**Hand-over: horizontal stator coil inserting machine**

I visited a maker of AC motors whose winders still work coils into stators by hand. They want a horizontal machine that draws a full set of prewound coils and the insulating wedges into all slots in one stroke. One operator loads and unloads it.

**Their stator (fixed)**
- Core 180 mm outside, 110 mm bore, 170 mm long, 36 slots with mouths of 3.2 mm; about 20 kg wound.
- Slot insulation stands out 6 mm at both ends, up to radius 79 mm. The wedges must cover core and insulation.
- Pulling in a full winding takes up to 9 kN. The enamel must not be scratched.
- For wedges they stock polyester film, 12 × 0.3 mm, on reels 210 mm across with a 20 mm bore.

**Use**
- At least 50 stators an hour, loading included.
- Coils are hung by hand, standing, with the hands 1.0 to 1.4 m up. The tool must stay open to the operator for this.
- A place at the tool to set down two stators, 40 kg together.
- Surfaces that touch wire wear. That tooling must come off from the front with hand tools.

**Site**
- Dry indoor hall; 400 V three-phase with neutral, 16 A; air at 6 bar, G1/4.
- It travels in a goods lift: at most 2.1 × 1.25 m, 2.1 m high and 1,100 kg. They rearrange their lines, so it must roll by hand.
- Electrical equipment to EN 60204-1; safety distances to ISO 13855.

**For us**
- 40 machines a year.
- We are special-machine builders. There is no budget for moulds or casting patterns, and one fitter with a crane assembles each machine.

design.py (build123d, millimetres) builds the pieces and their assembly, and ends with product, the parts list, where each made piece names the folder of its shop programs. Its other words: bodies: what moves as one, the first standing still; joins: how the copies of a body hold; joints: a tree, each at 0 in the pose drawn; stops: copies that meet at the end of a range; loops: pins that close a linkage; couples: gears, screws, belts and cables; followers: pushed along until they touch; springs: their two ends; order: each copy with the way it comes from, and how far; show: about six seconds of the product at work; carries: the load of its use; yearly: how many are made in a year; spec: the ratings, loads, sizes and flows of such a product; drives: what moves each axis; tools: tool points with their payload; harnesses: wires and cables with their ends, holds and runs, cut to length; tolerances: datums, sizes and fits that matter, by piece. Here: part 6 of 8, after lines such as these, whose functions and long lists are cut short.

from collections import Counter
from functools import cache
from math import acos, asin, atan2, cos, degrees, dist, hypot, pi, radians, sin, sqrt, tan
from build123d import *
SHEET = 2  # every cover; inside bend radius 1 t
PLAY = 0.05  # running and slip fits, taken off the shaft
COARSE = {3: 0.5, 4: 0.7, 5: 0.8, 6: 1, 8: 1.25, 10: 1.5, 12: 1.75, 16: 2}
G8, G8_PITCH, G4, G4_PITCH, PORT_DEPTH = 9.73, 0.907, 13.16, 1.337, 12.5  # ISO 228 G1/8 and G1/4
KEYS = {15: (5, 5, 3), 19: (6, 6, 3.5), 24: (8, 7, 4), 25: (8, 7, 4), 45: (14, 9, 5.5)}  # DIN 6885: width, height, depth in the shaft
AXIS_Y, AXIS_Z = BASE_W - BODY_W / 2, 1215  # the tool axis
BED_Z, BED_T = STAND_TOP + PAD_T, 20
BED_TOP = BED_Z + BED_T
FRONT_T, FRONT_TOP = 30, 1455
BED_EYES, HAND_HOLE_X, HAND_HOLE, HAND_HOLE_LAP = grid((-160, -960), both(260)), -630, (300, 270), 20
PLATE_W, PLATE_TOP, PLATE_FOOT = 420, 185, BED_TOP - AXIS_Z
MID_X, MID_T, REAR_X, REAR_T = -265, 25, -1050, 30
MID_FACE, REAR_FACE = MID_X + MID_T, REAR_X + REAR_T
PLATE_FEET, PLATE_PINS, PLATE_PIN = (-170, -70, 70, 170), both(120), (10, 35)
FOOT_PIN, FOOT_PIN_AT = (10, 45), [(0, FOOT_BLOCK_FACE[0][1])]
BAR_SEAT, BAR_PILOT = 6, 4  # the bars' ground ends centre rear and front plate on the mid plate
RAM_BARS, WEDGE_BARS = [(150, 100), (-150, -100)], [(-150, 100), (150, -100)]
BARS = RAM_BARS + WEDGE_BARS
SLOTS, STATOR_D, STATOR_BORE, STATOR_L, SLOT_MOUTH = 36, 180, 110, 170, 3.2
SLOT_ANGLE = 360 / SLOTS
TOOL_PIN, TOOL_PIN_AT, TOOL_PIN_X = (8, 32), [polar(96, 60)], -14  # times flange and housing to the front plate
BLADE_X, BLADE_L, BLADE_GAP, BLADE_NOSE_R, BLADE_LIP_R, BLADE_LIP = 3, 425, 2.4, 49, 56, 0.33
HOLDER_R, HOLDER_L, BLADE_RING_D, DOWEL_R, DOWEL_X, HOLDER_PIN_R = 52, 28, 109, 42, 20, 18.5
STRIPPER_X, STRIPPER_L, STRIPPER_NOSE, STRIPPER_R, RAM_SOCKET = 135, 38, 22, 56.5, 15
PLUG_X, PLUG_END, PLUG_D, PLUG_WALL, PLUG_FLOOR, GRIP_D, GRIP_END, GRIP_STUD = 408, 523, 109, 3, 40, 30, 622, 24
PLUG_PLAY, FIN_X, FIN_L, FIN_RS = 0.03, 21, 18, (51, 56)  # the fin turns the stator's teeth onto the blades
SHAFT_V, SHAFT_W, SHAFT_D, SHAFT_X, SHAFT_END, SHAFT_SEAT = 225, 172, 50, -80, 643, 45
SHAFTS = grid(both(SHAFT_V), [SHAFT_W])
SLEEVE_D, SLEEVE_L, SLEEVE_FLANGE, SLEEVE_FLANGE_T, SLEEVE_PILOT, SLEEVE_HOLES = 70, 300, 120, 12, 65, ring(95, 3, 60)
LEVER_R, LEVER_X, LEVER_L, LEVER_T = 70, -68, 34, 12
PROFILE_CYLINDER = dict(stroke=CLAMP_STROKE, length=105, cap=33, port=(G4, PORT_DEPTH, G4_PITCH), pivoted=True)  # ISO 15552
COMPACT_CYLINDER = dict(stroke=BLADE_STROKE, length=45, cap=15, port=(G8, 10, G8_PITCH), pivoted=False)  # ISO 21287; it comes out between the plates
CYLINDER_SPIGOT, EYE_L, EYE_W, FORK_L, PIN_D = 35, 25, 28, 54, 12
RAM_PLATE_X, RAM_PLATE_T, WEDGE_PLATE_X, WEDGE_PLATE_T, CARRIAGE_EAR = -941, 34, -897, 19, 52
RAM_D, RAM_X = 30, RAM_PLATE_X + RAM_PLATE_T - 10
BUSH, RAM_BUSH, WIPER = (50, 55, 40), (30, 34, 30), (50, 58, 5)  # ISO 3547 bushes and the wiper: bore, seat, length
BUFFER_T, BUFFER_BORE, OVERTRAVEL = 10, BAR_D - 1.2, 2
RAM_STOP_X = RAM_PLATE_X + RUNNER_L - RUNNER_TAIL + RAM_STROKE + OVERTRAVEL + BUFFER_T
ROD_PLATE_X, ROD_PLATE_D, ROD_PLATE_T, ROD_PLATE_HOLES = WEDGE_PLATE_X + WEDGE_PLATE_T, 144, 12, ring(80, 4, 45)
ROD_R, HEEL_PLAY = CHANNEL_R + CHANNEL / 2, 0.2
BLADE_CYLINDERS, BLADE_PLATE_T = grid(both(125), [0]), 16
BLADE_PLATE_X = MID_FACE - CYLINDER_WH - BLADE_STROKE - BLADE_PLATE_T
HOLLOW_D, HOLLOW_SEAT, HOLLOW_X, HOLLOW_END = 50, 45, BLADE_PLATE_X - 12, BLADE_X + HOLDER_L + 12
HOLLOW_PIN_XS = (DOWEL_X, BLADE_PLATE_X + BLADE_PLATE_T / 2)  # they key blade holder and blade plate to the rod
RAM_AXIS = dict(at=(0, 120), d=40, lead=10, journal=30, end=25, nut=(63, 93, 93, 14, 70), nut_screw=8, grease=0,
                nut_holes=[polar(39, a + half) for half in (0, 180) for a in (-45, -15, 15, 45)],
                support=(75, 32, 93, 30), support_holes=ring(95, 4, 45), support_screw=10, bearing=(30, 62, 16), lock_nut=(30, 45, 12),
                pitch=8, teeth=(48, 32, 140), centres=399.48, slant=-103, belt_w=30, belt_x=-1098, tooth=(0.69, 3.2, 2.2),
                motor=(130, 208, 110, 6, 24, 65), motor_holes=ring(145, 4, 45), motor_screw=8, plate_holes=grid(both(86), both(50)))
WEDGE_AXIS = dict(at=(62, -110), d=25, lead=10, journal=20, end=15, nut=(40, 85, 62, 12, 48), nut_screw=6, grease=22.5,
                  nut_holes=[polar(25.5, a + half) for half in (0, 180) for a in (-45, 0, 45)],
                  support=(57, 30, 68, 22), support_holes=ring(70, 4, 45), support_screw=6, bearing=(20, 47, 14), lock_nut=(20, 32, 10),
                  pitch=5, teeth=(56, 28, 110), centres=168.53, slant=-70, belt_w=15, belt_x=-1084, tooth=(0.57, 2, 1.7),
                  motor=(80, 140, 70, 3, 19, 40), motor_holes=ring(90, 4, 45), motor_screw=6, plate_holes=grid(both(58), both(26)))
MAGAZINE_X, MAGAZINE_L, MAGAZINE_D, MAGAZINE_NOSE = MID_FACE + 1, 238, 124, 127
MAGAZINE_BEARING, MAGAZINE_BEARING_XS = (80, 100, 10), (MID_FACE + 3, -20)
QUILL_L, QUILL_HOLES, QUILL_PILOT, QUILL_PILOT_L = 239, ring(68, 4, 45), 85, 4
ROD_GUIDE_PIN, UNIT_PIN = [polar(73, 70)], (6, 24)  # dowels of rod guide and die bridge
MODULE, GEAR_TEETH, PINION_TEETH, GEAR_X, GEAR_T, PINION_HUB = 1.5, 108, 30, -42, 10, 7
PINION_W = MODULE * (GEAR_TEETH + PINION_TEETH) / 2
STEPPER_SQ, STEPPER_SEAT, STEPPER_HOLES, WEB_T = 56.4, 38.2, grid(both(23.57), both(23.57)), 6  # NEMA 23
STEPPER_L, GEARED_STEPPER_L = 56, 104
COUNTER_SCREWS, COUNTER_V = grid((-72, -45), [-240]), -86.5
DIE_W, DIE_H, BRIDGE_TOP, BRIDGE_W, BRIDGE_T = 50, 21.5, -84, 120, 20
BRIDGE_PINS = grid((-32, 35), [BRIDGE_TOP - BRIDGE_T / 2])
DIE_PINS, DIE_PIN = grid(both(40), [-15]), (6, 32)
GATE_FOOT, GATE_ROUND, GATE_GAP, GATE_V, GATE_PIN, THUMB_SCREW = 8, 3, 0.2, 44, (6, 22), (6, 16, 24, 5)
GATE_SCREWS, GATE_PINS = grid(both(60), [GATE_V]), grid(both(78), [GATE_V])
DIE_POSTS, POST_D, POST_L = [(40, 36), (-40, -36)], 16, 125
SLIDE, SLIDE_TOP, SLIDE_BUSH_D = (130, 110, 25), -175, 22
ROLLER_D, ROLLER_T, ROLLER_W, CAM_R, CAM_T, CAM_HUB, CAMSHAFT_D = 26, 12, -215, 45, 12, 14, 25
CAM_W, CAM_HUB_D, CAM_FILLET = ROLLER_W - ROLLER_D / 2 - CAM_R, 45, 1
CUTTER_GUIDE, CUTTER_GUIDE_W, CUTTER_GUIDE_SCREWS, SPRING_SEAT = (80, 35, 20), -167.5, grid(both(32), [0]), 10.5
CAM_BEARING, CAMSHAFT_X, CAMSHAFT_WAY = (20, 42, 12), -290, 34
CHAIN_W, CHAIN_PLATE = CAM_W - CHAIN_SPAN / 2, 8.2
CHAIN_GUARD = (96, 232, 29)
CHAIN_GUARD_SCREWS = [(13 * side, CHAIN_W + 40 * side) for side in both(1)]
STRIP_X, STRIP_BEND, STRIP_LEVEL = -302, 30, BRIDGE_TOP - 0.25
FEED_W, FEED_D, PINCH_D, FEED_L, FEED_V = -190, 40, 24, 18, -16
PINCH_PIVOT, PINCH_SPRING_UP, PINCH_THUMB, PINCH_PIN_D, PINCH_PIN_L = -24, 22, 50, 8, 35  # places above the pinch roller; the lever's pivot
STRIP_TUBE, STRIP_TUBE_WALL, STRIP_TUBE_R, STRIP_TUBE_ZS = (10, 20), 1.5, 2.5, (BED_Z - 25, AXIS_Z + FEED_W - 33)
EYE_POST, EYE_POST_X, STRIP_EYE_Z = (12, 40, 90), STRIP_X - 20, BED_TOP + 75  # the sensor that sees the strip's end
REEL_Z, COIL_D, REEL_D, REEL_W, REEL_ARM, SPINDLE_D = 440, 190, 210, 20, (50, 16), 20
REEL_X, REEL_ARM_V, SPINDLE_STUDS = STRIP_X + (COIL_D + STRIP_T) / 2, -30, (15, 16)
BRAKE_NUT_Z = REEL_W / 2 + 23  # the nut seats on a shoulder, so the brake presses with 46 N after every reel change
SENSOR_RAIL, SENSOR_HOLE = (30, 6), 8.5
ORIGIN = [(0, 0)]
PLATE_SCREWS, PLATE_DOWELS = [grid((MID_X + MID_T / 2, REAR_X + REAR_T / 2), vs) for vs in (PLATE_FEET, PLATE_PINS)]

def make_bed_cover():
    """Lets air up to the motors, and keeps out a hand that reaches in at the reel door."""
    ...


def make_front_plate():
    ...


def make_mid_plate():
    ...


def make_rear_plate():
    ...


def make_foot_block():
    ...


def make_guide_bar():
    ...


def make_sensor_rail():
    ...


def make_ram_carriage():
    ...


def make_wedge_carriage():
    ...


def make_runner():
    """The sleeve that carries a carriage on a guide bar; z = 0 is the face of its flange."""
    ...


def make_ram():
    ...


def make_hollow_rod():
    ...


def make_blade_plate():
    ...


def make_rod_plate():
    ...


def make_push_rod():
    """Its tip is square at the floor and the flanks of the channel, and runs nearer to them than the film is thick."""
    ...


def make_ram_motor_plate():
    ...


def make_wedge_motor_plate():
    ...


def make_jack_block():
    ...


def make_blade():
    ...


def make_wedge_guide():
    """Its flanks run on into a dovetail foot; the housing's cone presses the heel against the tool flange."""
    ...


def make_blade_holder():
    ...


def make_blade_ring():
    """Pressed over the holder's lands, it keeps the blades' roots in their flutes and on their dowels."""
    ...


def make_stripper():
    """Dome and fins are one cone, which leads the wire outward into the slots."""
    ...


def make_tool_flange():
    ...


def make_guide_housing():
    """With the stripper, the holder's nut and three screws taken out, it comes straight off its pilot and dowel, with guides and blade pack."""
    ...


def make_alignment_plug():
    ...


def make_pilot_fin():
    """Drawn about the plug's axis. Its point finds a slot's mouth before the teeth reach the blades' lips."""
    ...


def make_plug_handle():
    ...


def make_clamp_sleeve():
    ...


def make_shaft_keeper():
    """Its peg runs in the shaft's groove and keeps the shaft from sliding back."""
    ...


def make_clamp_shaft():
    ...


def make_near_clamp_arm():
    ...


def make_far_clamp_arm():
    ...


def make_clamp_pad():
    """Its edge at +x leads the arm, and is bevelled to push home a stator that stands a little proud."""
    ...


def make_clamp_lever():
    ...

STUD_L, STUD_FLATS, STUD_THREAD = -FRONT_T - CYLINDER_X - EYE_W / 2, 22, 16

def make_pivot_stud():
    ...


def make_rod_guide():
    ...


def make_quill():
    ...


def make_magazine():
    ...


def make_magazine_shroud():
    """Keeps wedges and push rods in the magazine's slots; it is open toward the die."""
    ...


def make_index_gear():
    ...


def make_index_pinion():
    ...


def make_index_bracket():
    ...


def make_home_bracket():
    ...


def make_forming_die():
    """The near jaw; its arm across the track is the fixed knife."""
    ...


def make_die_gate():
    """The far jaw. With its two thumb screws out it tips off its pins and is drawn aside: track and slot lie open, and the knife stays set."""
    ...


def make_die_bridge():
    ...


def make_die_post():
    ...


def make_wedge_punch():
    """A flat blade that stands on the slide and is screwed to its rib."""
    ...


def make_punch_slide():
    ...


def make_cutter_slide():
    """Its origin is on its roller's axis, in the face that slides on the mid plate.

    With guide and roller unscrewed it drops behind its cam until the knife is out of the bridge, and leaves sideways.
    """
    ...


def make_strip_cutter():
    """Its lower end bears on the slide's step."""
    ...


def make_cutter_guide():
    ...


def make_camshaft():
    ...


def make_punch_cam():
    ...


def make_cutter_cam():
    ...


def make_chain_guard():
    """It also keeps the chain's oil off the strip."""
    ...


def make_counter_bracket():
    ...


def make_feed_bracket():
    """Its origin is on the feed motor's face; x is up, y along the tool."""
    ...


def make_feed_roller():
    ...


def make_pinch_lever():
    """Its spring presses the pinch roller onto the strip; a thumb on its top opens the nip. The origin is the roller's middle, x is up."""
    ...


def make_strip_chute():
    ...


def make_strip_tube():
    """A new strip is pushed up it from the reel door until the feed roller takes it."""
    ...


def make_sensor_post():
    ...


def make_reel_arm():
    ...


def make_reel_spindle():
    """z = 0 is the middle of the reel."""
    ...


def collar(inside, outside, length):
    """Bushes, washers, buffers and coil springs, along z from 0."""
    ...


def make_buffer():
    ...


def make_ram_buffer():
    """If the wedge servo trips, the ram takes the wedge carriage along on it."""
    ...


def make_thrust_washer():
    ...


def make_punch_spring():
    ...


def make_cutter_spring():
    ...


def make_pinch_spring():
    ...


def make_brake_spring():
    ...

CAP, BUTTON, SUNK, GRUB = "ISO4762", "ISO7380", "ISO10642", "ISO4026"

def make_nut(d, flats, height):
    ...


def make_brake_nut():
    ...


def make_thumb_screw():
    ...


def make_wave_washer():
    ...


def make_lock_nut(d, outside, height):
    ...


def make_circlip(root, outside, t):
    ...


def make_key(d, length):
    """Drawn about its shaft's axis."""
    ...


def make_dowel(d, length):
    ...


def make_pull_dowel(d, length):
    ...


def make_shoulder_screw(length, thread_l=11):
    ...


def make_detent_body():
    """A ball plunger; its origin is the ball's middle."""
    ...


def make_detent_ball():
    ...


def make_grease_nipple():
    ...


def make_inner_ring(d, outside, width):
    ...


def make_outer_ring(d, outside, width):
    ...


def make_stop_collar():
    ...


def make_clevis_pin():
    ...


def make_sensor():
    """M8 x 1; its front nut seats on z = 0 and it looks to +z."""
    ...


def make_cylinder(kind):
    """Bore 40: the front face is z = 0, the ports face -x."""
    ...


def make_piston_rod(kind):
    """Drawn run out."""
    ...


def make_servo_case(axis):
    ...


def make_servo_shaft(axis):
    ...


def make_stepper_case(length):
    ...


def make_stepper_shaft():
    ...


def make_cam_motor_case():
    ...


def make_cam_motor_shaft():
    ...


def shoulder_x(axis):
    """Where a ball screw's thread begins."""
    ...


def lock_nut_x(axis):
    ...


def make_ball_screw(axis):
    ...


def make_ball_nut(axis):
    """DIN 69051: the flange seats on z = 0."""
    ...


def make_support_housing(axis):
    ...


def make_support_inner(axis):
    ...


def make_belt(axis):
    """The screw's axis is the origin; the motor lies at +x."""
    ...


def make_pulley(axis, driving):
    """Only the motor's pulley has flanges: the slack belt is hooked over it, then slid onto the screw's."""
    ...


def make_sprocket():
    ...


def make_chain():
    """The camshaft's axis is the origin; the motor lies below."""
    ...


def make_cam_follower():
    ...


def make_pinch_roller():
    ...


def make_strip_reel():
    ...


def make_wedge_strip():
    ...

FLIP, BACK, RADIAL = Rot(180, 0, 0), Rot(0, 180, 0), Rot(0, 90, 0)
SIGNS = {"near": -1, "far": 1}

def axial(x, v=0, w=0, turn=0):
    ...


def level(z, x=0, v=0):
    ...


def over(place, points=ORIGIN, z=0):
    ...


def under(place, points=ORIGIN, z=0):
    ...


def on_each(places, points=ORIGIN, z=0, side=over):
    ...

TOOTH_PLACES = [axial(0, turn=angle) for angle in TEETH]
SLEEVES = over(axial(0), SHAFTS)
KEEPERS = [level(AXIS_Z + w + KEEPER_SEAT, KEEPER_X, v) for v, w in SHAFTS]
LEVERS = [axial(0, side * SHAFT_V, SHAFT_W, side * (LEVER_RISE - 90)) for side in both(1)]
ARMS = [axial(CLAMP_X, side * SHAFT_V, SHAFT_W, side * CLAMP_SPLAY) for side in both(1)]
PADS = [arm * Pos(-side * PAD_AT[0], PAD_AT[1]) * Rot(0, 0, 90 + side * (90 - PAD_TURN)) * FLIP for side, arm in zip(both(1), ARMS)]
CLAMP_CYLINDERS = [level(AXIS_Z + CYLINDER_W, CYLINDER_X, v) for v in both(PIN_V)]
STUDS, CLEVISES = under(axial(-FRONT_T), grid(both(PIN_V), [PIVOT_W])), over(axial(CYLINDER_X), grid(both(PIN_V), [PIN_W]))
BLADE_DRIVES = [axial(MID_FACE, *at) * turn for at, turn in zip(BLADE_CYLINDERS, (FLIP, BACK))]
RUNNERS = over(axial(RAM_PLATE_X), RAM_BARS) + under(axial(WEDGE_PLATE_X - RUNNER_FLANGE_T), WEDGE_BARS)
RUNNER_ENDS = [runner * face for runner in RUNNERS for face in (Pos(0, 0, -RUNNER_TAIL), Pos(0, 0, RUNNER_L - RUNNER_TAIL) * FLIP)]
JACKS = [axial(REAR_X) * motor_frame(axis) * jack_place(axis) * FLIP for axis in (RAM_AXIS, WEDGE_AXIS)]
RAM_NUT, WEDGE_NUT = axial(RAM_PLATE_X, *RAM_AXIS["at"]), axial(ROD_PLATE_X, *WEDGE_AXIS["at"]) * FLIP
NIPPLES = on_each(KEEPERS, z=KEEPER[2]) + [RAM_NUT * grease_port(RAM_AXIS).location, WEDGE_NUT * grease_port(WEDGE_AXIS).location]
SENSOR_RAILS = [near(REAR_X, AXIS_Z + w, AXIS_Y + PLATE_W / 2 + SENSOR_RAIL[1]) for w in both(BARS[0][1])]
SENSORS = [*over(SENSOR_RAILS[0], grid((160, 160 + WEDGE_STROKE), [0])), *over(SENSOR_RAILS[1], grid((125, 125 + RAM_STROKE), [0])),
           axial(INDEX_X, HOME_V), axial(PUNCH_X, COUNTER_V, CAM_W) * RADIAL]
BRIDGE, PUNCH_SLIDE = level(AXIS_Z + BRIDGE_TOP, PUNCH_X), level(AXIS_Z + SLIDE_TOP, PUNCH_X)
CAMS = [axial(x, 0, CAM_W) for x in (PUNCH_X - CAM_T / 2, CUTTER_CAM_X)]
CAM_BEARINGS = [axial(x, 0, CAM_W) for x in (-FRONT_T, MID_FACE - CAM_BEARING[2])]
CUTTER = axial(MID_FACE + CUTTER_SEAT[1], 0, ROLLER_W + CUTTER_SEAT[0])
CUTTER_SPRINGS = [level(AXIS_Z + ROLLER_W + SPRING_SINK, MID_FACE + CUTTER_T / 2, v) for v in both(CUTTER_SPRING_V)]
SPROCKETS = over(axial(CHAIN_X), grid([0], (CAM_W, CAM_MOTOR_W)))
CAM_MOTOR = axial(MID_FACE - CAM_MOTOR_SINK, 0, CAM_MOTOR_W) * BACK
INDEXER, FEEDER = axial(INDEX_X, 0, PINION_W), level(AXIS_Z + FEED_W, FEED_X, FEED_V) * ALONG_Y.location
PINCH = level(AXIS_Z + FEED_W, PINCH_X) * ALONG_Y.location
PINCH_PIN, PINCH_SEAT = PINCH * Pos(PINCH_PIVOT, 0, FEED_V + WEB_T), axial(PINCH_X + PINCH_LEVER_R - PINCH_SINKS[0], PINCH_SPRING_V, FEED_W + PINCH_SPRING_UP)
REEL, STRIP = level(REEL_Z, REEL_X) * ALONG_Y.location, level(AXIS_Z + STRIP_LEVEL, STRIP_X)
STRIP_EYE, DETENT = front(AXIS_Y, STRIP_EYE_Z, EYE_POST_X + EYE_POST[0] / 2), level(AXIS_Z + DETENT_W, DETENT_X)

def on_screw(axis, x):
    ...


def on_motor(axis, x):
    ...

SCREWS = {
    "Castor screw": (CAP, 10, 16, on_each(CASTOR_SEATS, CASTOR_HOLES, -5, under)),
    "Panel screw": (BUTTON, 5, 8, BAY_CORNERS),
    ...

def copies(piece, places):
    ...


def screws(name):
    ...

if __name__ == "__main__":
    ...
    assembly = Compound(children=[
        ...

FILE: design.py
        level(BED_Z - SHEET, HAND_HOLE_X) * make_bed_cover(),  # Bed cover-1
        axial(0) * make_front_plate(),  # Front plate-1
        axial(MID_X) * make_mid_plate(),  # Mid plate-1
        axial(REAR_X) * make_rear_plate(),  # Rear plate-1
        *copies(make_pull_dowel(*PLATE_PIN), over(level(BED_Z), PLATE_DOWELS)),  # Plate dowel
        axial(-FRONT_T, 0, PLATE_FOOT) * make_foot_block(),  # Foot block-1
        axial(-FOOT_PIN[1], *FOOT_PIN_AT[0]) * make_dowel(*FOOT_PIN),  # Foot dowel-1
        *copies(make_guide_bar(), over(axial(REAR_FACE - BAR_SEAT), BARS)),  # Guide bar
        *copies(make_buffer(), over(axial(REAR_FACE), BARS) + over(axial(RAM_STOP_X - BUFFER_T), RAM_BARS) + over(axial(MID_X - BUFFER_T), WEDGE_BARS)),  # Buffer
        *copies(make_stop_collar(), over(axial(RAM_STOP_X), RAM_BARS)),  # Stop collar
        axial(RAM_PLATE_X) * make_ram_carriage(),  # Ram carriage-1
        axial(WEDGE_PLATE_X) * make_wedge_carriage(),  # Wedge carriage-1
        *copies(make_runner(), RUNNERS),  # Runner
        *copies(collar(*BUSH), on_each(RUNNER_ENDS, z=WIPER[2])),  # Runner bush
        *copies(collar(*WIPER), RUNNER_ENDS + on_each(SLEEVES, z=SLEEVE_L - WIPER[2])),  # Wiper
        axial(RAM_X) * make_ram(),  # Ram-1
        axial(RAM_PLATE_X + RAM_PLATE_T) * make_ram_buffer(),  # Ram buffer-1
        axial(HOLLOW_X) * make_hollow_rod(),  # Hollow rod-1
        *copies(collar(*RAM_BUSH), [axial(HOLLOW_X), axial(HOLLOW_END - RAM_BUSH[2])]),  # Ram bush
        axial(BLADE_PLATE_X) * make_blade_plate(),  # Blade plate-1
        *copies(make_lock_nut(45, 65, 10), under(axial(BLADE_PLATE_X)) + under(axial(LEVER_X), SHAFTS) + [axial(BLADE_X + HOLDER_L)]),  # Lock nut
        axial(ROD_PLATE_X) * make_rod_plate(),  # Rod plate-1
        *copies(make_push_rod(), [axial(ROD_PLATE_X, turn=k * SLOT_ANGLE) * Pos(ROD_R, 0) for k in range(SLOTS)]),  # Push rod
        *copies(make_cylinder(COMPACT_CYLINDER), BLADE_DRIVES),  # Blade cylinder
        *copies(make_piston_rod(COMPACT_CYLINDER), BLADE_DRIVES),  # Blade piston
        *copies(make_nut(12, 18, 6), under(axial(BLADE_PLATE_X), BLADE_CYLINDERS)),  # Piston nut
        on_screw(RAM_AXIS, shoulder_x(RAM_AXIS)) * make_ball_screw(RAM_AXIS),  # Ram ball screw-1
        RAM_NUT * make_ball_nut(RAM_AXIS),  # Ram ball nut-1
        axial(REAR_FACE, *RAM_AXIS["at"]) * make_support_housing(RAM_AXIS),  # Ram support-1
        on_screw(RAM_AXIS, lock_nut_x(RAM_AXIS)) * make_support_inner(RAM_AXIS),  # Ram support inner-1
        on_screw(RAM_AXIS, lock_nut_x(RAM_AXIS)) * FLIP * make_lock_nut(*RAM_AXIS["lock_nut"]),  # Ram lock nut-1
        on_screw(RAM_AXIS, MID_X) * make_inner_ring(*RAM_AXIS["bearing"]),  # Ram bearing inner-1
        on_screw(RAM_AXIS, MID_X) * make_outer_ring(*RAM_AXIS["bearing"]),  # Ram bearing outer-1
        on_screw(RAM_AXIS, RAM_AXIS["belt_x"] + 3) * make_key(RAM_AXIS["end"], RAM_AXIS["belt_w"] + 2),  # Ram key-1
        on_screw(RAM_AXIS, RAM_AXIS["belt_x"]) * make_pulley(RAM_AXIS, False),  # Ram screw pulley-1
        on_motor(RAM_AXIS, RAM_AXIS["belt_x"]) * make_pulley(RAM_AXIS, True),  # Ram motor pulley-1
        on_screw(RAM_AXIS, RAM_AXIS["belt_x"]) * make_belt(RAM_AXIS),  # Ram belt-1
        on_motor(RAM_AXIS, REAR_X) * BACK * make_servo_case(RAM_AXIS),  # Ram motor case-1
        on_motor(RAM_AXIS, REAR_X) * BACK * make_servo_shaft(RAM_AXIS),  # Ram motor shaft-1
        on_motor(RAM_AXIS, REAR_X) * BACK * make_ram_motor_plate(),  # Ram motor plate-1
        on_screw(WEDGE_AXIS, shoulder_x(WEDGE_AXIS)) * make_ball_screw(WEDGE_AXIS),  # Wedge ball screw-1
        WEDGE_NUT * make_ball_nut(WEDGE_AXIS),  # Wedge ball nut-1
        axial(REAR_FACE, *WEDGE_AXIS["at"]) * make_support_housing(WEDGE_AXIS),  # Wedge support-1
        on_screw(WEDGE_AXIS, lock_nut_x(WEDGE_AXIS)) * make_support_inner(WEDGE_AXIS),  # Wedge support inner-1
        on_screw(WEDGE_AXIS, lock_nut_x(WEDGE_AXIS)) * FLIP * make_lock_nut(*WEDGE_AXIS["lock_nut"]),  # Wedge lock nut-1
        on_screw(WEDGE_AXIS, MID_X) * make_inner_ring(*WEDGE_AXIS["bearing"]),  # Wedge bearing inner-1
        on_screw(WEDGE_AXIS, MID_X) * make_outer_ring(*WEDGE_AXIS["bearing"]),  # Wedge bearing outer-1
        on_screw(WEDGE_AXIS, WEDGE_AXIS["belt_x"] + 3) * make_key(WEDGE_AXIS["end"], WEDGE_AXIS["belt_w"] + 2),  # Wedge key-1
        on_screw(WEDGE_AXIS, WEDGE_AXIS["belt_x"]) * make_pulley(WEDGE_AXIS, False),  # Wedge screw pulley-1
        on_motor(WEDGE_AXIS, WEDGE_AXIS["belt_x"]) * make_pulley(WEDGE_AXIS, True),  # Wedge motor pulley-1
        on_screw(WEDGE_AXIS, WEDGE_AXIS["belt_x"]) * make_belt(WEDGE_AXIS),  # Wedge belt-1
        on_motor(WEDGE_AXIS, REAR_X) * BACK * make_servo_case(WEDGE_AXIS),  # Wedge motor case-1
        on_motor(WEDGE_AXIS, REAR_X) * BACK * make_servo_shaft(WEDGE_AXIS),  # Wedge motor shaft-1
        on_motor(WEDGE_AXIS, REAR_X) * BACK * make_wedge_motor_plate(),  # Wedge motor plate-1
        *copies(make_jack_block(), JACKS),  # Jack block
        *copies(make_sensor_rail(), SENSOR_RAILS),  # Sensor rail
        *copies(make_sensor(), on_each(SENSORS, z=SENSOR_RAIL[1])),  # Sensor
        *copies(make_nut(8, 13, 3), on_each(SENSORS, side=under)),  # Sensor nut

        axial(0) * make_tool_flange(),  # Tool flange-1
        axial(TOOL_PIN_X, *TOOL_PIN_AT[0]) * make_dowel(*TOOL_PIN),  # Tool dowel-1
        DETENT * make_detent_body(),  # Detent body-1
        DETENT * make_detent_ball(),  # Detent ball-1
        axial(0) * make_guide_housing(),  # Guide housing-1
        *copies(make_wedge_guide(), TOOTH_PLACES),  # Wedge guide
        *copies(make_blade(), on_each(TOOTH_PLACES, z=BLADE_X)),  # Blade
        axial(BLADE_X) * make_blade_holder(),  # Blade holder-1
        axial(BLADE_X) * make_blade_ring(),  # Blade ring-1
        *copies(make_dowel(4, 8), [level(AXIS_Z + HOLDER_PIN_R, x) for x in HOLLOW_PIN_XS]),  # Holder pin
        *copies(make_dowel(3, 8), [tooth * Pos(DOWEL_R, 0, DOWEL_X) * RADIAL for tooth in TOOTH_PLACES]),  # Blade dowel
        axial(STRIPPER_X) * make_stripper(),  # Stripper-1
        axial(PLUG_X) * make_alignment_plug(),  # Alignment plug-1
        axial(PLUG_X + FIN_X) * make_pilot_fin(),  # Pilot fin-1
        axial(PLUG_X + PLUG_FLOOR) * make_plug_handle(),  # Plug handle-1

        *copies(make_clamp_sleeve(), SLEEVES),  # Clamp sleeve
        *copies(collar(*BUSH), [sleeve * Pos(0, 0, x) for sleeve in SLEEVES for x in (1 - FRONT_T, SLEEVE_L - WIPER[2] - BUSH[2])]),  # Sleeve bush
        *copies(make_shaft_keeper(), KEEPERS),  # Shaft keeper
        *copies(make_grease_nipple(), NIPPLES),  # Grease nipple
        *copies(make_clamp_shaft(), on_each(LEVERS, z=SHAFT_X)),  # Clamp shaft
        ARMS[0] * make_near_clamp_arm(),  # Near clamp arm-1
        ARMS[1] * make_far_clamp_arm(),  # Far clamp arm-1
        *copies(make_clamp_pad(), PADS),  # Clamp pad
        *copies(make_thrust_washer(), over(axial(LEVER_X + LEVER_L + 0.1), SHAFTS)),  # Thrust washer
        *copies(make_clamp_lever(), on_each(LEVERS, z=LEVER_X)),  # Clamp lever
        *copies(make_key(SHAFT_SEAT, 28), on_each(LEVERS, z=LEVER_X + LEVER_L / 2)),  # Lever key
        *copies(make_cylinder(PROFILE_CYLINDER), CLAMP_CYLINDERS),  # Clamp cylinder
        *copies(make_piston_rod(PROFILE_CYLINDER), CLAMP_CYLINDERS),  # Clamp piston
        *copies(make_pivot_stud(), STUDS),  # Pivot stud
        *copies(make_clevis_pin(), CLEVISES),  # Clevis pin
        *copies(make_circlip(11.5, 17, 1), on_each(CLEVISES, z=-13.05) + on_each(STUDS, z=STUD_L + EYE_W + PLAY)),  # Pin circlip

        axial(MID_X) * make_rod_guide(),  # Rod guide-1
        axial(MID_X, *ROD_GUIDE_PIN[0]) * make_dowel(*UNIT_PIN),  # Rod guide dowel-1
        axial(MID_FACE) * make_quill(),  # Quill-1
        *copies(collar(*BUSH), [axial(MID_FACE - QUILL_PILOT_L), axial(MID_FACE + QUILL_L - BUSH[2])]),  # Quill bush
        axial(MAGAZINE_X) * make_magazine(),  # Magazine-1
        axial(MID_FACE) * make_magazine_shroud(),  # Magazine shroud-1
        *copies(make_inner_ring(*MAGAZINE_BEARING), map(axial, MAGAZINE_BEARING_XS)),  # Magazine bearing inner
        *copies(make_outer_ring(*MAGAZINE_BEARING), map(axial, MAGAZINE_BEARING_XS)),  # Magazine bearing outer
        axial(MAGAZINE_BEARING_XS[1] + MAGAZINE_BEARING[2]) * make_circlip(76.5, 86, 2.5),  # Quill circlip-1
        axial(GEAR_X) * make_index_gear(),  # Index gear-1
        axial(GEAR_X, 0, PINION_W) * make_index_pinion(),  # Index pinion-1
        INDEXER * make_index_bracket(),  # Index bracket-1
        INDEXER * make_stepper_case(GEARED_STEPPER_L),  # Geared stepper case-1
        INDEXER * make_stepper_shaft(),  # Geared stepper shaft-1
        FEEDER * make_stepper_case(STEPPER_L),  # Stepper case-1
        FEEDER * make_stepper_shaft(),  # Stepper shaft-1
        axial(-FRONT_T) * make_home_bracket(),  # Home bracket-1
        BRIDGE * make_die_bridge(),  # Die bridge-1
        BRIDGE * make_forming_die(),  # Forming die-1
        BRIDGE * make_die_gate(),  # Die gate-1

        *copies(make_dowel(*GATE_PIN), over(BRIDGE, GATE_PINS, -BRIDGE_T)),  # Gate pin
        *copies(make_thumb_screw(), over(BRIDGE, GATE_SCREWS, GATE_FOOT)),  # Gate screw
        *copies(make_dowel(*UNIT_PIN), on_each([axial(MID_FACE), axial(-FRONT_T)], BRIDGE_PINS, -UNIT_PIN[1] / 2)),  # Bridge dowel
        *copies(make_pull_dowel(*DIE_PIN), over(BRIDGE, DIE_PINS, -BRIDGE_T)),  # Die dowel
        *copies(make_die_post(), over(BRIDGE, DIE_POSTS)),  # Die post
        PUNCH_SLIDE * make_punch_slide(),  # Punch slide-1
        PUNCH_SLIDE * make_wedge_punch(),  # Wedge punch-1
        *copies(collar(POST_D, SLIDE_BUSH_D, SLIDE[2]), over(PUNCH_SLIDE, DIE_POSTS, -SLIDE[2])),  # Slide bush
        *copies(make_punch_spring(), over(PUNCH_SLIDE, DIE_POSTS)),  # Punch spring
        axial(MID_FACE, 0, ROLLER_W) * make_cutter_slide(),  # Cutter slide-1
        CUTTER * make_strip_cutter(),  # Strip cutter-1
        axial(MID_FACE, 0, CUTTER_GUIDE_W) * make_cutter_guide(),  # Cutter guide-1
        *copies(make_cutter_spring(), CUTTER_SPRINGS),  # Cutter spring
        *copies(make_cam_follower(), on_each(CAMS, [(0, ROLLER_W - CAM_W)], -1)),  # Cam follower
        axial(CAMSHAFT_X, 0, CAM_W) * make_camshaft(),  # Camshaft-1
        CAMS[0] * make_punch_cam(),  # Punch cam-1
        CAMS[1] * make_cutter_cam(),  # Cutter cam-1
        *copies(make_key(CAMSHAFT_D, 22), on_each(CAMS, z=(CAM_T + CAM_HUB) / 2)),  # Cam key
        *copies(make_inner_ring(*CAM_BEARING), CAM_BEARINGS),  # Cam bearing inner
        *copies(make_outer_ring(*CAM_BEARING), CAM_BEARINGS),  # Cam bearing outer
        CAM_BEARINGS[0] * Pos(0, 0, CAM_BEARING[2]) * make_wave_washer(),  # Wave washer-1
        *copies(make_sprocket(), SPROCKETS),  # Sprocket
        axial(CAMSHAFT_X + 12, 0, CAM_W) * make_key(15, 18),  # Sprocket key-1
        SPROCKETS[0] * make_chain(),  # Chain-1
        axial(MID_X - CHAIN_GUARD[2], 0, CHAIN_W) * make_chain_guard(),  # Chain guard-1
        *copies(collar(4.3, 8, CHAIN_GUARD[2] - SHEET), under(axial(MID_X), CHAIN_GUARD_SCREWS)),  # Guard spacer
        CAM_MOTOR * make_cam_motor_case(),  # Cam motor case-1
        CAM_MOTOR * make_cam_motor_shaft(),  # Cam motor shaft-1
        axial(-FRONT_T, COUNTER_V, CAM_W) * FLIP * make_counter_bracket(),  # Counter bracket-1
        FEEDER * make_feed_bracket(),  # Feed bracket-1
        FEEDER * Pos(0, 0, -FEED_V) * make_feed_roller(),  # Feed roller-1
        PINCH_PIN * make_shoulder_screw(PINCH_PIN_L, WEB_T),  # Pinch pin-1
        PINCH * make_pinch_lever(),  # Pinch lever-1
        PINCH * Pos(0, 0, -FEED_L / 2) * make_dowel(PINCH_PIN_D, 32),  # Roller dowel-1
        PINCH_SEAT * make_pinch_spring(),  # Pinch spring-1
        PINCH * make_pinch_roller(),  # Pinch roller-1
        STRIP * make_strip_chute(),  # Strip chute-1
        level(STRIP_TUBE_ZS[0], STRIP_X) * make_strip_tube(),  # Strip tube-1
        level(BED_TOP, EYE_POST_X) * make_sensor_post(),  # Sensor post-1
        STRIP_EYE * make_sensor(),  # Strip sensor-1
        STRIP_EYE * Pos(0, 0, -EYE_POST[0]) * FLIP * make_nut(8, 13, 3),  # Strip sensor nut-1
        STRIP * make_wedge_strip(),  # Wedge strip-1
        level(REEL_Z, REEL_X, REEL_ARM_V) * make_reel_arm(),  # Reel arm-1
        REEL * make_reel_spindle(),  # Reel spindle-1
        REEL * make_strip_reel(),  # Strip reel-1
        REEL * Pos(0, 0, REEL_W / 2) * collar(21, 37, 3),  # Brake washer-1
        REEL * Pos(0, 0, REEL_W / 2 + 3) * make_brake_spring(),  # Brake spring-1
        REEL * Pos(0, 0, BRAKE_NUT_Z) * make_brake_nut(),  # Brake nut-1

        *screws("Castor screw"),  # Castor screw
        *screws("Panel screw"),  # Panel screw
        *screws("Hinge screw"),  # Hinge screw
        *screws("Handle screw"),  # Handle screw
        *screws("Bed screw"),  # Bed screw
        *screws("Bed cover screw"),  # Bed cover screw
        *screws("Upright screw"),  # Upright screw
        *screws("Foot block screw"),  # Foot block screw
        *screws("Front plate screw"),  # Front plate screw
        *screws("Guide bar screw"),  # Guide bar screw
        *screws("Top rail screw"),  # Top rail screw
        *screws("Side cover screw"),  # Side cover screw
        *screws("Rear cover screw"),  # Rear cover screw
        *screws("Top cover screw"),  # Top cover screw
        *screws("Air plate screw"),  # Air plate screw
        *screws("Air unit screw"),  # Air unit screw
        *screws("Dump valve screw"),  # Dump valve screw
        *screws("Manifold screw"),  # Manifold screw
        *screws("Valve screw"),  # Valve screw
        *screws("Cylinder switch screw"),  # Cylinder switch screw
        *screws("Lid switch screw"),  # Lid switch screw
        *screws("Magnet screw"),  # Magnet screw
        *screws("Catch screw"),  # Catch screw
        *screws("Cabinet screw"),  # Cabinet screw
        *screws("Mounting plate screw"),  # Mounting plate screw
        *screws("Rail and duct screw"),  # Rail and duct screw
        *screws("Drive screw"),  # Drive screw
        *screws("Clip screw"),  # Clip screw
        *screws("Isolator screw"),  # Isolator screw
        *screws("Fan screw"),  # Fan screw
        *screws("Outlet screw"),  # Outlet screw
        *screws("Tower screw"),  # Tower screw
        *screws("Lock screw"),  # Lock screw
        *screws("Table screw"),  # Table screw
        *screws("Button box screw"),  # Button box screw
        *screws("Card screw"),  # Card screw
        *screws("Tool flange screw"),  # Tool flange screw
        *screws("Tool change screw"),  # Tool change screw
        *screws("Stripper bolt"),  # Stripper bolt
        *screws("Ram bolt"),  # Ram bolt
        *screws("Runner screw"),  # Runner screw
        *screws("Rod plate screw"),  # Rod plate screw
        *screws("Blade cylinder screw"),  # Blade cylinder screw
        *screws("Jack block screw"),  # Jack block screw
        *screws("Jack screw"),  # Jack screw
        *screws("Sensor rail screw"),  # Sensor rail screw
        *screws("Sleeve screw"),  # Sleeve screw
        *screws("Keeper screw"),  # Keeper screw
        *screws("Pinch screw"),  # Pinch screw
        *screws("Pad screw"),  # Pad screw
        *screws("Rod guide screw"),  # Rod guide screw
        *screws("Quill screw"),  # Quill screw
        *screws("Shroud screw"),  # Shroud screw
        *screws("Index bracket screw"),  # Index bracket screw
        *screws("Sensor bracket screw"),  # Sensor bracket screw
        *screws("Stepper screw"),  # Stepper screw
        *screws("Stepper set screw"),  # Stepper set screw
        *screws("Bridge front screw"),  # Bridge front screw
        *screws("Bridge rear screw"),  # Bridge rear screw
        *screws("Die screw"),  # Die screw
        *screws("Punch screw"),  # Punch screw
        *screws("Cutter screw"),  # Cutter screw
        *screws("Cutter guide screw"),  # Cutter guide screw
        *screws("Cam set screw"),  # Cam set screw
        *screws("Sprocket set screw"),  # Sprocket set screw
        *screws("Cam motor screw"),  # Cam motor screw
        *screws("Chain guard screw"),  # Chain guard screw
        *screws("Feed bracket screw"),  # Feed bracket screw
        *screws("Chute screw"),  # Chute screw
        *screws("Strip tube screw"),  # Strip tube screw
        *screws("Sensor post screw"),  # Sensor post screw
        *screws("Reel arm screw"),  # Reel arm screw
        *screws("Ram nut screw"),  # Ram nut screw
        *screws("Ram support screw"),  # Ram support screw
        *screws("Ram motor screw"),  # Ram motor screw
        *screws("Ram take-up screw"),  # Ram take-up screw
        *screws("Ram pulley screw"),  # Ram pulley screw
        *screws("Wedge nut screw"),  # Wedge nut screw
        *screws("Wedge support screw"),  # Wedge support screw
        *screws("Wedge motor screw"),  # Wedge motor screw
        *screws("Wedge take-up screw"),  # Wedge take-up screw
        *screws("Wedge pulley screw"),  # Wedge pulley screw
    ])


# ======== Product
GREY, BLACK, BRIGHT = "#a6a99f paint", "blackened steel", "ground steel"
MILD, SHEET_STEEL, C45, ALLOY, TOOL, BRONZE = "mild steel S235", "steel DC01", "steel C45", "alloy steel 42CrMo4", "tool steel D2", "bronze CuSn12"
AXES, SIDES = {"Ram": RAM_AXIS, "Wedge": WEDGE_AXIS}, dict(enumerate(SIGNS, 1))


def made(material, finish, *names):
    return {name: {"folder": name.lower().replace(" ", "_"), "material": material, "finish": finish} for name in names}


def bought(what, material, finish, **grams):
    return {name.replace("_", " "): {"bought": what, "material": material, "finish": finish, "grams": mass} for name, mass in grams.items()}


def thread(male, d, z0, z1, at=ORIGIN, pitch=None, on=Plane.XY):
    return [{"male": male, "d": d, "pitch": pitch or COARSE[d], "from": list(on.from_local_coords((u, v, z0))), "to": list(on.from_local_coords((u, v, z1)))} for u, v in at]


def ports(seats, d=G4, depth=PORT_DEPTH, pitch=G4_PITCH):
    return [hole for seat in seats for hole in thread(False, d, 0, -depth, pitch=pitch, on=seat)]


def each(name, last=None, first=1):
    return [f"{name}-{k}" for k in range(first, (last or len(SCREWS[name][3])) + 1)]


def nth(k, *names):
    return [f"{name}-{k}" for name in names]


def spot(place, z=0):
    return [round(c, 3) for c in (place * Pos(0, 0, z)).position]


def normal(place):
    return [round(c, 5) + 0 for c in Plane(place).z_dir]


def axis_pieces(name, motor, screw, support, bearing, belt, grams):
    axis = AXES[name]
    units = [(motor, "aluminium", "black paint", "motor case", "motor shaft"), (screw, "bearing steel", BRIGHT, "ball screw", "ball nut"),
             (support, C45, BLACK, "support", "support inner"), (f"cylindrical roller bearing {bearing}", "bearing steel", BRIGHT, "bearing inner", "bearing outer"),
             (f"precision lock nut M{axis['journal']}", C45, BLACK, "lock nut"), (f"parallel key DIN 6885 {KEYS[axis['end']][0]} wide", C45, BRIGHT, "key"),
             (f"timing pulley {belt}, {axis['teeth'][0]} teeth", "aluminium", "aluminium", "screw pulley"),
             (f"timing pulley {belt}, {axis['teeth'][1]} teeth, flanged", "aluminium", "aluminium", "motor pulley"),
             (f"timing belt {belt}, {axis['teeth'][2] * axis['pitch']} long", "rubber", "black rubber", "belt")]
    parts = [(part, unit[:3]) for unit in units for part in unit[3:]]
    return {piece: entry for (part, unit), mass in zip(parts, grams) for piece, entry in bought(*unit, **{f"{name} {part}": mass}).items()}


STATOR_NAME = "wound stator 180 x 110 x 170, 36 slots"
PIECES = {
    **made(MILD, GREY, "Base cabinet rail", "Base side rail", "Base front rail", "Base rear rail", "Base middle rail", "Leg", "Foot lug", "Castor pad", "Stand post", "Air post",
           "Stand side rail", "Stand cross rail", "Bed pad", "Panel tab", "Top rail", "Air plate", "Panel boss", "Table arm", "Table bracket", "Table rib"),
    **made(SHEET_STEEL, GREY, "Base floor", "Stand front panel", "Stand rear panel", "Stand near panel", "Stand far panel", "Reel door", "Near cover", "Far cover", "Rear cover", "Top cover", "Lid",
           "Cabinet shell", "Cabinet floor", "Cabinet roof", "Seal frame", "Cabinet door", "Table tray", "Near button box", "Far button box"),
    **made(SHEET_STEEL, "yellow paint", "Chain guard"),
    **made("galvanised steel DX51D", "zinc steel", "Mounting plate", "Bed cover"),
    **made("foam", "black rubber", "Door gasket"),
    **made("rubber NBR", "#0f7d6c plastic", "Table mat"),
    **made("rubber PU", "#c8a030 plastic", "Buffer"),
    **made("aluminium 5052-H32", "#b4b9c8 paint", "Card plate"),
    **made(MILD, BLACK, "Bed plate", "Front plate", "Mid plate", "Rear plate", "Foot block", "Sensor rail", "Index bracket", "Home bracket", "Counter bracket", "Feed bracket", "Reel arm",
           "Ram motor plate", "Wedge motor plate", "Jack block"),
    **made("structural steel S355", BLACK, "Ram carriage", "Wedge carriage", "Blade plate"),
    **made(C45, BLACK, "Runner", "Rod plate", "Tool flange", "Shaft keeper", "Clamp lever",
           "Pivot stud", "Quill", "Die bridge", "Punch slide", "Cutter slide", "Pinch lever", "Reel spindle", "Index gear", "Index pinion"),
    **made(C45, "#6b5a52 paint", "Clamp sleeve"),
    **made(C45, "chrome", "Guide bar", "Ram", "Hollow rod"),
    **made(C45, BRIGHT, "Camshaft", "Die post", "Feed roller"),
    **made(ALLOY, "chrome", "Clamp shaft"),
    **made(ALLOY, BLACK, "Guide housing", "Blade holder", "Rod guide"),
    **made("nitriding steel 31CrMoV9", "grey steel", "Magazine"),
    **made("case-hardening steel 16MnCr5", BRIGHT, "Punch cam", "Cutter cam"),
    **made(TOOL, "polished steel", "Blade", "Wedge guide", "Forming die", "Wedge punch", "Strip cutter"),
    **made("spring steel", BRIGHT, "Push rod", "Punch spring", "Cutter spring", "Pinch spring", "Brake spring"),
    **made(BRONZE, "bronze", "Stripper", "Thrust washer", "Cutter guide"),
    **made(SHEET_STEEL, GREY, "Jam door", "Start shroud"),
    **made(ALLOY, BLACK, "Near clamp arm", "Far clamp arm", "Clamp pad"),
    **made("aluminium 6061-T6", "aluminium", "Alignment plug", "Plug handle", "Strip chute", "Magazine shroud"),
    **made(MILD, GREY, "Base cross rail", "Table cross bar", "Lid lug", "Strip tube"),
    **made(MILD, BLACK, "Sensor post"),
    **made(ALLOY, BLACK, "Blade ring"),
    **made(TOOL, "polished steel", "Pilot fin"),
    **made("rubber PU", "#c8a030 plastic", "Ram buffer"),
    **made(TOOL, "polished steel", "Die gate"),
    **made(MILD, GREY, "Magnet lug"),
    **{name: {"bought": f"{standard} M{d}x{length}", "finish": BLACK if standard in (CAP, GRUB) else "zinc steel"} for name, (standard, d, length, _) in SCREWS.items()},
    "Foot nut": {"bought": "ISO4032 M16"},
    "Fan nut": {"bought": "ISO4032 M4"},
    "Magnet nut": {"bought": "ISO4032 M4"},
    **bought("flush blind rivet nut M8", MILD, "zinc steel", Cabinet_rivet_nut=5),
    **bought("flush blind rivet nut M6", MILD, "zinc steel", Air_plate_rivet_nut=3),
    **bought("flush blind rivet nut M5", MILD, "zinc steel", Drive_rivet_nut=1.5),
    **{piece: entry for name in ("Hinge", "Outlet", "Tower") for piece, entry in bought("flush blind rivet nut M4", MILD, "zinc steel", **{f"{name} rivet nut": 1}).items()},
    "Piston nut": {"bought": "ISO4035 M12x1.25"},
    "Blade dowel": {"bought": "ISO2338 3x8"},
    **bought("pull dowel ISO 8735 10 x 35", "steel", BRIGHT, Plate_dowel=20),
    "Gate pin": {"bought": "ISO2338 6x22"},
    **bought("knurled thumb screw DIN 653 M6 x 16, head 24 x 5", "steel", BLACK, Gate_screw=21),
    "Bridge dowel": {"bought": "ISO2338 6x24"},
    "Rod guide dowel": {"bought": "ISO2338 6x24"},
    "Tool dowel": {"bought": "ISO2338 8x32"},
    "Foot dowel": {"bought": "ISO2338 10x45"},
    **bought("pull dowel ISO 8735 6 x 32", "steel", BRIGHT, Die_dowel=6),
    "Roller dowel": {"bought": "ISO2338 8x32"},
    "Holder pin": {"bought": "ISO2338 4x8"},
    "Brake washer": {"bought": "ISO7089 M20"},
    **bought("levelling foot M16 x 150, base 80, 800 kg", "steel", "chrome", Levelling_foot=650),
    **bought("heavy swivel castor 100 x 50, plate 135 x 110, 600 kg", "steel", "zinc steel", Castor_plate=650, Castor_fork=750),
    **bought("heavy swivel castor 100 x 50, plate 135 x 110, 600 kg", "PA6", "black plastic", Castor_wheel=420),
    **bought("die-cast hinge 40 x 50", "zinc", GREY, Reel_door_hinge=40, Reel_door_leaf=35),
    **bought("die-cast hinge 40 x 60", "zinc", GREY, Lid_hinge=48, Lid_leaf=42, Jam_door_hinge=48, Jam_door_leaf=42),
    **bought("magnetic catch 46 x 14, 4 kg", "PA6", "black plastic", Jam_door_catch=14),
    **bought("gas spring 18/8 with eyes of 8, 370 long, stroke 140, 100 N", "steel", "black paint", Gas_spring_tube=110, Gas_spring_rod=80),
    **bought("shoulder screw 8 x 25, M6", "steel", BLACK, Stay_foot_pin=17),
    **bought("shoulder screw 8 x 10, M6", "steel", BLACK, Stay_head_pin=11),
    **bought("spacer sleeve 8.1 x 13 x 15", "steel", "zinc steel", Stay_spacer=9),
    **bought("hexagon weld nut DIN 929 M5", MILD, GREY, Weld_nut=1.7),
    **bought("pot magnet 13 x 25, stud M4", "steel", "zinc steel", Door_magnet=22),
    **bought("bridge handle, 94 centres, M6", "PA6-GF30", "black plastic", Handle=50),
    **bought("filter regulator G1/4, 0.5 to 10 bar", "aluminium", "light grey paint", Filter_regulator=260),
    **bought("pressure gauge 32, G1/8, 10 bar", "steel", "white paint", Air_gauge=50),
    **bought("lockable venting ball valve 3/2, G1/4 male to female, 15 bar", "brass", "nickel", Lockout_valve=125),
    **bought("lockable venting ball valve 3/2, G1/4 male to female, 15 bar", "brass", "red paint", Lockout_lever=40),
    **bought("soft start and dump valve 3/2, G1/4, 24 V DC", "aluminium", "black plastic", Dump_valve=175, Dump_spool=5),
    **bought("double solenoid valve 5/3, exhaust centre, for a sub-base, 24 V DC 3 W", "aluminium", "aluminium", Solenoid_valve=111, Valve_spool=9),
    **bought("sub-base, 2 stations, inlet G1/4, 8 push-in outlets of 6, silencers", "aluminium", "aluminium", Manifold=560),
    **bought("push-in fitting G1/4 for hose of 8", "brass", "nickel", Air_fitting=22),
    **bought("one-way throttle elbow G1/4 for hose of 6, meter-in", "brass", "nickel", Clamp_throttle=45),
    **bought("one-way throttle elbow G1/8 for hose of 6, meter-in", "brass", "nickel", Blade_throttle=25),
    **bought("weld-on frame knuckle 12 x 27 for a pin of 6", MILD, GREY, Frame_knuckle=22),
    **bought("weld-on door knuckle 12 x 27 for a pin of 6", MILD, GREY, Door_knuckle=24),
    **bought("knurled hinge pin 6 x 60 with head", "steel", "zinc steel", Door_hinge_pin=16),
    **bought("flush cabinet lever lock 30 x 112", "zinc", "chrome", Lock_case=180, Lock_bracket=40, Lock_lever=50, Lock_tongue=20),
    **bought("legend plate for a 22 mm device", "ABS", "white plastic", Legend_plate=2),
    **bought("pilot lamp head 22 mm, red", "PC", "#c0201c plastic", Power_lamp=16),
    **bought("LED block 24 V with fixing ring, for a 22 mm head", "PA6", "black plastic", Lamp_block=22),
    **bought("operator terminal with 7 inch display, cut-out 197 x 141, 24 V 6 W", "pc-abs v0", "#7d8088 plastic", Touch_panel=747),
    **bought("operator terminal with 7 inch display, cut-out 197 x 141, 24 V 6 W", "glass", "#252c38 plastic", Panel_glass=53),
    **bought("mounting clip for a touch panel", "PA6", "black plastic", Panel_clip=4),
    **bought("lockable main switch 4-pole 32 A 400 V with earth terminal", "PA6", "black plastic", Isolator=190, Isolator_frame=35),
    **bought("lockable main switch 4-pole 32 A 400 V with earth terminal", "PA6", "#e6d246 plastic", Isolator_plate=8),
    **bought("lockable main switch 4-pole 32 A 400 V with earth terminal", "PA6", "#d2402a plastic", Isolator_knob=25),
    **bought("filter grille 130 with mat, for a 120 fan", "ABS", "black plastic", Filter_grille=55),
    **bought("fan 120 x 25, 24 V 4 W", "PBT-GF30", "black plastic", Fan_frame=100, Fan_rotor=70),
    **bought("light tower 60 mm, 3 segments, LED 24 V 3 W", "PC", "#dcdcd4 plastic", Tower_pole=280),
    **bought("light tower 60 mm, 3 segments, LED 24 V 3 W", "PC", "#dfe2ec plastic", Tower_lamps=140),
    **bought("cable gland M25 x 1.5 with nut", "PA6", "black plastic", Mains_gland=18, Gland_nut=4),
    **bought("rubber grommet for a hole of 40 in 2", "rubber", "black rubber", Grommet=6),
    **bought("rubber membrane grommet for a hole of 40 in 2", "rubber", "black rubber", Air_grommet=12),
    **bought("rubber sleeve grommet for a hole of 16, 30 long", "rubber", "black rubber", Sleeve_grommet=4),
    **bought("DIN rail 35 x 7.5, 460 long", "steel", "zinc steel", DIN_rail=155),
    **bought("slotted wiring duct 40 x 80, 480 long", "PVC", "grey plastic", Duct=135),
    **bought("slotted wiring duct 40 x 80, 720 long, opened to the right", "PVC", "grey plastic", Power_duct=195),
    **bought("slotted wiring duct 40 x 80, 720 long, opened to the left", "PVC", "grey plastic", Signal_duct=195),
    **bought("slotted wiring duct 40 x 80, 360 long", "PVC", "grey plastic", Field_duct=100),
    **bought("snap-on cover for a wiring duct of 40, 480 long", "PVC", "grey plastic", Duct_cover=47),
    **bought("snap-on cover for a wiring duct of 40, 720 long", "PVC", "grey plastic", Riser_cover=70),
    **bought("snap-on cover for a wiring duct of 40, 360 long", "PVC", "grey plastic", Field_duct_cover=35),
    **bought("self-adhesive cable tie mount 20 x 20", "PA6", "black plastic", Tie_mount=1.2),
    **bought("weld-on earth stud M6 with nut", MILD, "zinc steel", Earth_stud=11),
    **bought("earth terminal block for a rail, 12 ways, 6 mm2", "PA6", "green plastic", Earth_block=220),
    **bought("neutral terminal block for a rail, 2 x 3 ways, 4 mm2 500 V", "PA6", "blue plastic", Neutral_block=60),
    **bought("coded magnetic safety switch, two channels, 24 V", "PA6", "red plastic", Lid_switch=22, Jam_door_switch=22),
    **bought("coded magnet 36 x 26 x 13, for two M4", "PA6", "red plastic", Lid_magnet=22, Jam_door_magnet=22),
    **bought("spacer sleeve 4.3 x 8 x 12", "brass", "nickel", Switch_spacer=3.6),
    **bought("magnetic piston sensor, PNP 24 V", "PA6", "black plastic", Cylinder_switch=2),
    **bought("circuit breaker 3-pole C16 400 V", "PA6", "white plastic", Main_breaker=330),
    **bought("circuit breaker 1-pole C6 230 V", "PA6", "white plastic", Branch_breaker=110),
    **bought("circuit breaker 1-pole C2 24 V DC", "PA6", "white plastic", Control_breaker=110),
    **bought("contactor 3-pole 25 A 400 V with mirror contact, coil 24 V DC", "PA6", "dark grey plastic", Contactor=450),
    **bought("DIN rail power supply 24 V 5 A", "aluminium", "aluminium", Power_supply=430),
    **bought("PLC, 14 in, 10 out, 2 differential pulse outputs, Ethernet and EtherCAT ports, 24 V 12 W", "PC-ABS", "dark grey plastic", PLC=415),
    **bought("EtherCAT PLC module, 2 ports, 16 in, 16 out in isolated groups, 24 V", "PC-ABS", "dark grey plastic", IO_module=310),
    **bought("safety relay for stop or two-hand circuits, 24 V", "PA6", "yellow plastic", Safety_relay=190),
    **bought("solid state motor relay with brake, 230 V 3 A, input 24 V", "PA6", "black plastic", Cam_relay=150),
    **bought("film capacitor 7 uF 450 V on a rail clip", "PA6", "black plastic", Run_capacitor=70),
    **bought("two-level rail terminal block, 2 x 4 ways, 2.5 mm2 500 V", "PA6", "grey plastic", Terminal=65),
    **bought("snap-on end clamp for a rail of 35", "PA6", "grey plastic", End_clamp=10),
    **bought("servo drive 3 kW, 400 V, 11.9 A, EtherCAT, separate logic supply, two-channel safe torque off, dynamic brake", "aluminium", "dark grey plastic", Ram_amplifier=4500),
    **bought("servo drive 0.75 kW, 230 V, 5 A, EtherCAT, separate logic supply, two-channel safe torque off, dynamic brake", "aluminium", "dark grey plastic", Wedge_amplifier=1400),
    **bought("stepper drive 24 V 3 A", "aluminium", "black paint", Step_driver=280),
    **bought("mushroom push button 22 mm, head 40, momentary", "PC", "#3aa37a plastic", Start_button=30),
    **bought("flush push button 22 mm, momentary", "zinc", "chrome", Reset_button=30),
    **bought("emergency stop button 22 mm, head 40, twist release", "PC", "#b02a28 plastic", Emergency_stop=32),
    **bought("two-pole contact block with fixing ring, 24 V 6 A, for a 22 mm head", "PA6", "black plastic", Contact_block=30),
    **bought(STATOR_NAME, "electrical steel", "grey steel", Stator_core=15500),
    **bought(STATOR_NAME, "PET", "white plastic", Slot_cuffs=40),
    **bought(STATOR_NAME, "copper", "#c8502a paint", End_turns=1500, Lead_end_turns=2800),
    **bought(STATOR_NAME, "copper", "#5a3c82 plastic", Stator_leads=40),
    **bought("slit clamp collar 50 x 78 x 19 with screw", "steel", BLACK, Stop_collar=400),
    **bought("wrapped bush 50 x 55 x 40, PTFE lined", "bronze", "bronze", Runner_bush=125),
    **bought("rod wiper 50 x 58 x 5 in a steel case", "rubber NBR", "black rubber", Wiper=9),
    **bought("wrapped bush 50 x 55 x 40, grease pockets", "bronze", "bronze", Sleeve_bush=125),
    **bought("wrapped bush 50 x 55 x 40, acetal lined", "bronze", "bronze", Quill_bush=125),
    **bought("wrapped bush 30 x 34 x 30, PTFE lined", "bronze", "bronze", Ram_bush=45),
    **bought("sintered bush 16 x 22 x 25", "sintered bronze", "bronze", Slide_bush=30),
    **bought("self-locking slotted nut M45 x 1.5", "steel", BLACK, Lock_nut=120),
    **bought("ISO 21287 compact air cylinder 40 x 90, extended rod M12 x 1.25, magnetic piston", "aluminium", "aluminium", Blade_cylinder=520, Blade_piston=270),
    **bought("ISO air cylinder 40 x 45 with rear eye and rod fork, magnetic piston", "aluminium", "aluminium", Clamp_cylinder=760, Clamp_piston=440),
    **axis_pieces("Ram", "AC servo motor 130 flange, 400 V 3 kW, 2000 rpm", "ball screw and nut 40 x 10, 52.9 kN", "flanged screw support 30, angular contact pair, 28 kN", "NU 206",
                  "HTD 8M x 30", (10070, 600, 7400, 1471, 1470, 253, 70, 130, 80, 14, 1050, 450, 190)),
    **axis_pieces("Wedge", "AC servo motor 80 flange, 230 V 0.75 kW, 3000 rpm", "ball screw and nut 25 x 10, 29 kN", "flanged screw support 20, angular contact pair, 8 kN", "NU 204",
                  "HTD 5M x 15", (2655, 245, 2900, 600, 750, 120, 36, 70, 40, 3, 310, 80, 35)),
    **bought("inductive sensor M8, 3 mm, PNP 24 V", "brass", "nickel", Sensor=14, Sensor_nut=2),
    **bought("photoelectric sensor M8, fixed range 10 mm, PNP 24 V", "brass", "nickel", Strip_sensor=14, Strip_sensor_nut=2),
    **bought("spring plunger M12 x 22 with ball, 26 to 49 N", "steel", BLACK, Detent_body=10, Detent_ball=2),
    **bought("circlip DIN 471 80 x 2.5", "spring steel", BLACK, Quill_circlip=25),
    **bought("circlip DIN 471 12 x 1", "spring steel", BLACK, Pin_circlip=1),
    **bought("grease nipple DIN 71412 A M6", "steel", BLACK, Grease_nipple=3),
    **bought("clevis pin 12 x 28 with groove", "steel", "zinc steel", Clevis_pin=30),
    **bought("parallel key DIN 6885 14 x 9 x 28", C45, BRIGHT, Lever_key=25),
    **bought("parallel key DIN 6885 8 x 7 x 22", C45, BRIGHT, Cam_key=9),
    **bought("parallel key DIN 6885 5 x 5 x 18", C45, BRIGHT, Sprocket_key=3),
    **bought("thin section ball bearing 61816, 80 x 100 x 10", "bearing steel", BRIGHT, Magazine_bearing_inner=60, Magazine_bearing_outer=90),
    **bought("BEARING 6004", "bearing steel", BRIGHT, Cam_bearing_inner=22, Cam_bearing_outer=47),
    **bought("wave spring washer for bearing 6004, 41.6 x 35 x 0.5, 75 N", "spring steel", BLACK, Wave_washer=1.6),
    **bought("stepper motor NEMA 23, 24 V 2.8 A, 1.2 N m", "steel", "black paint", Stepper_case=680, Stepper_shaft=24),
    **bought("stepper motor NEMA 23, 24 V 2.8 A, 1.2 N m, with planetary gearhead 5:1", "steel", "black paint", Geared_stepper_case=1350, Geared_stepper_shaft=24),
    **bought("stud cam follower KR 26, 26 x 12, M10 x 1", "bearing steel", BRIGHT, Cam_follower=59),
    **bought("sprocket 06B, 16 teeth, bore 15 keyed", C45, BLACK, Sprocket=160),
    **bought("spacer sleeve 4.3 x 8 x 27", "steel", "zinc steel", Guard_spacer=8),
    **bought("roller chain 06B, 48 links", "steel", "grey steel", Chain=187),
    **bought("gear motor 90 frame with thermal cut-out, 230 V 120 W, 45 rpm, 18 N m", "aluminium", "grey paint", Cam_motor_case=4800, Cam_motor_shaft=110),
    **bought("shoulder screw 8 x 35, M6", "steel", BLACK, Pinch_pin=20),
    **bought("polyurethane pinch roller 24 x 18, bore 8", "rubber PU", "#c8a030 plastic", Pinch_roller=14),
    **bought("reel of polyester wedge strip 12 x 0.3", "PET", "white plastic", Strip_reel=620),
    **bought("polyester film 12 x 0.3", "PET", "white plastic", Wedge_strip=4),
    **bought("flat knurled nut DIN 467 M12", "steel", BLACK, Brake_nut=76),
}
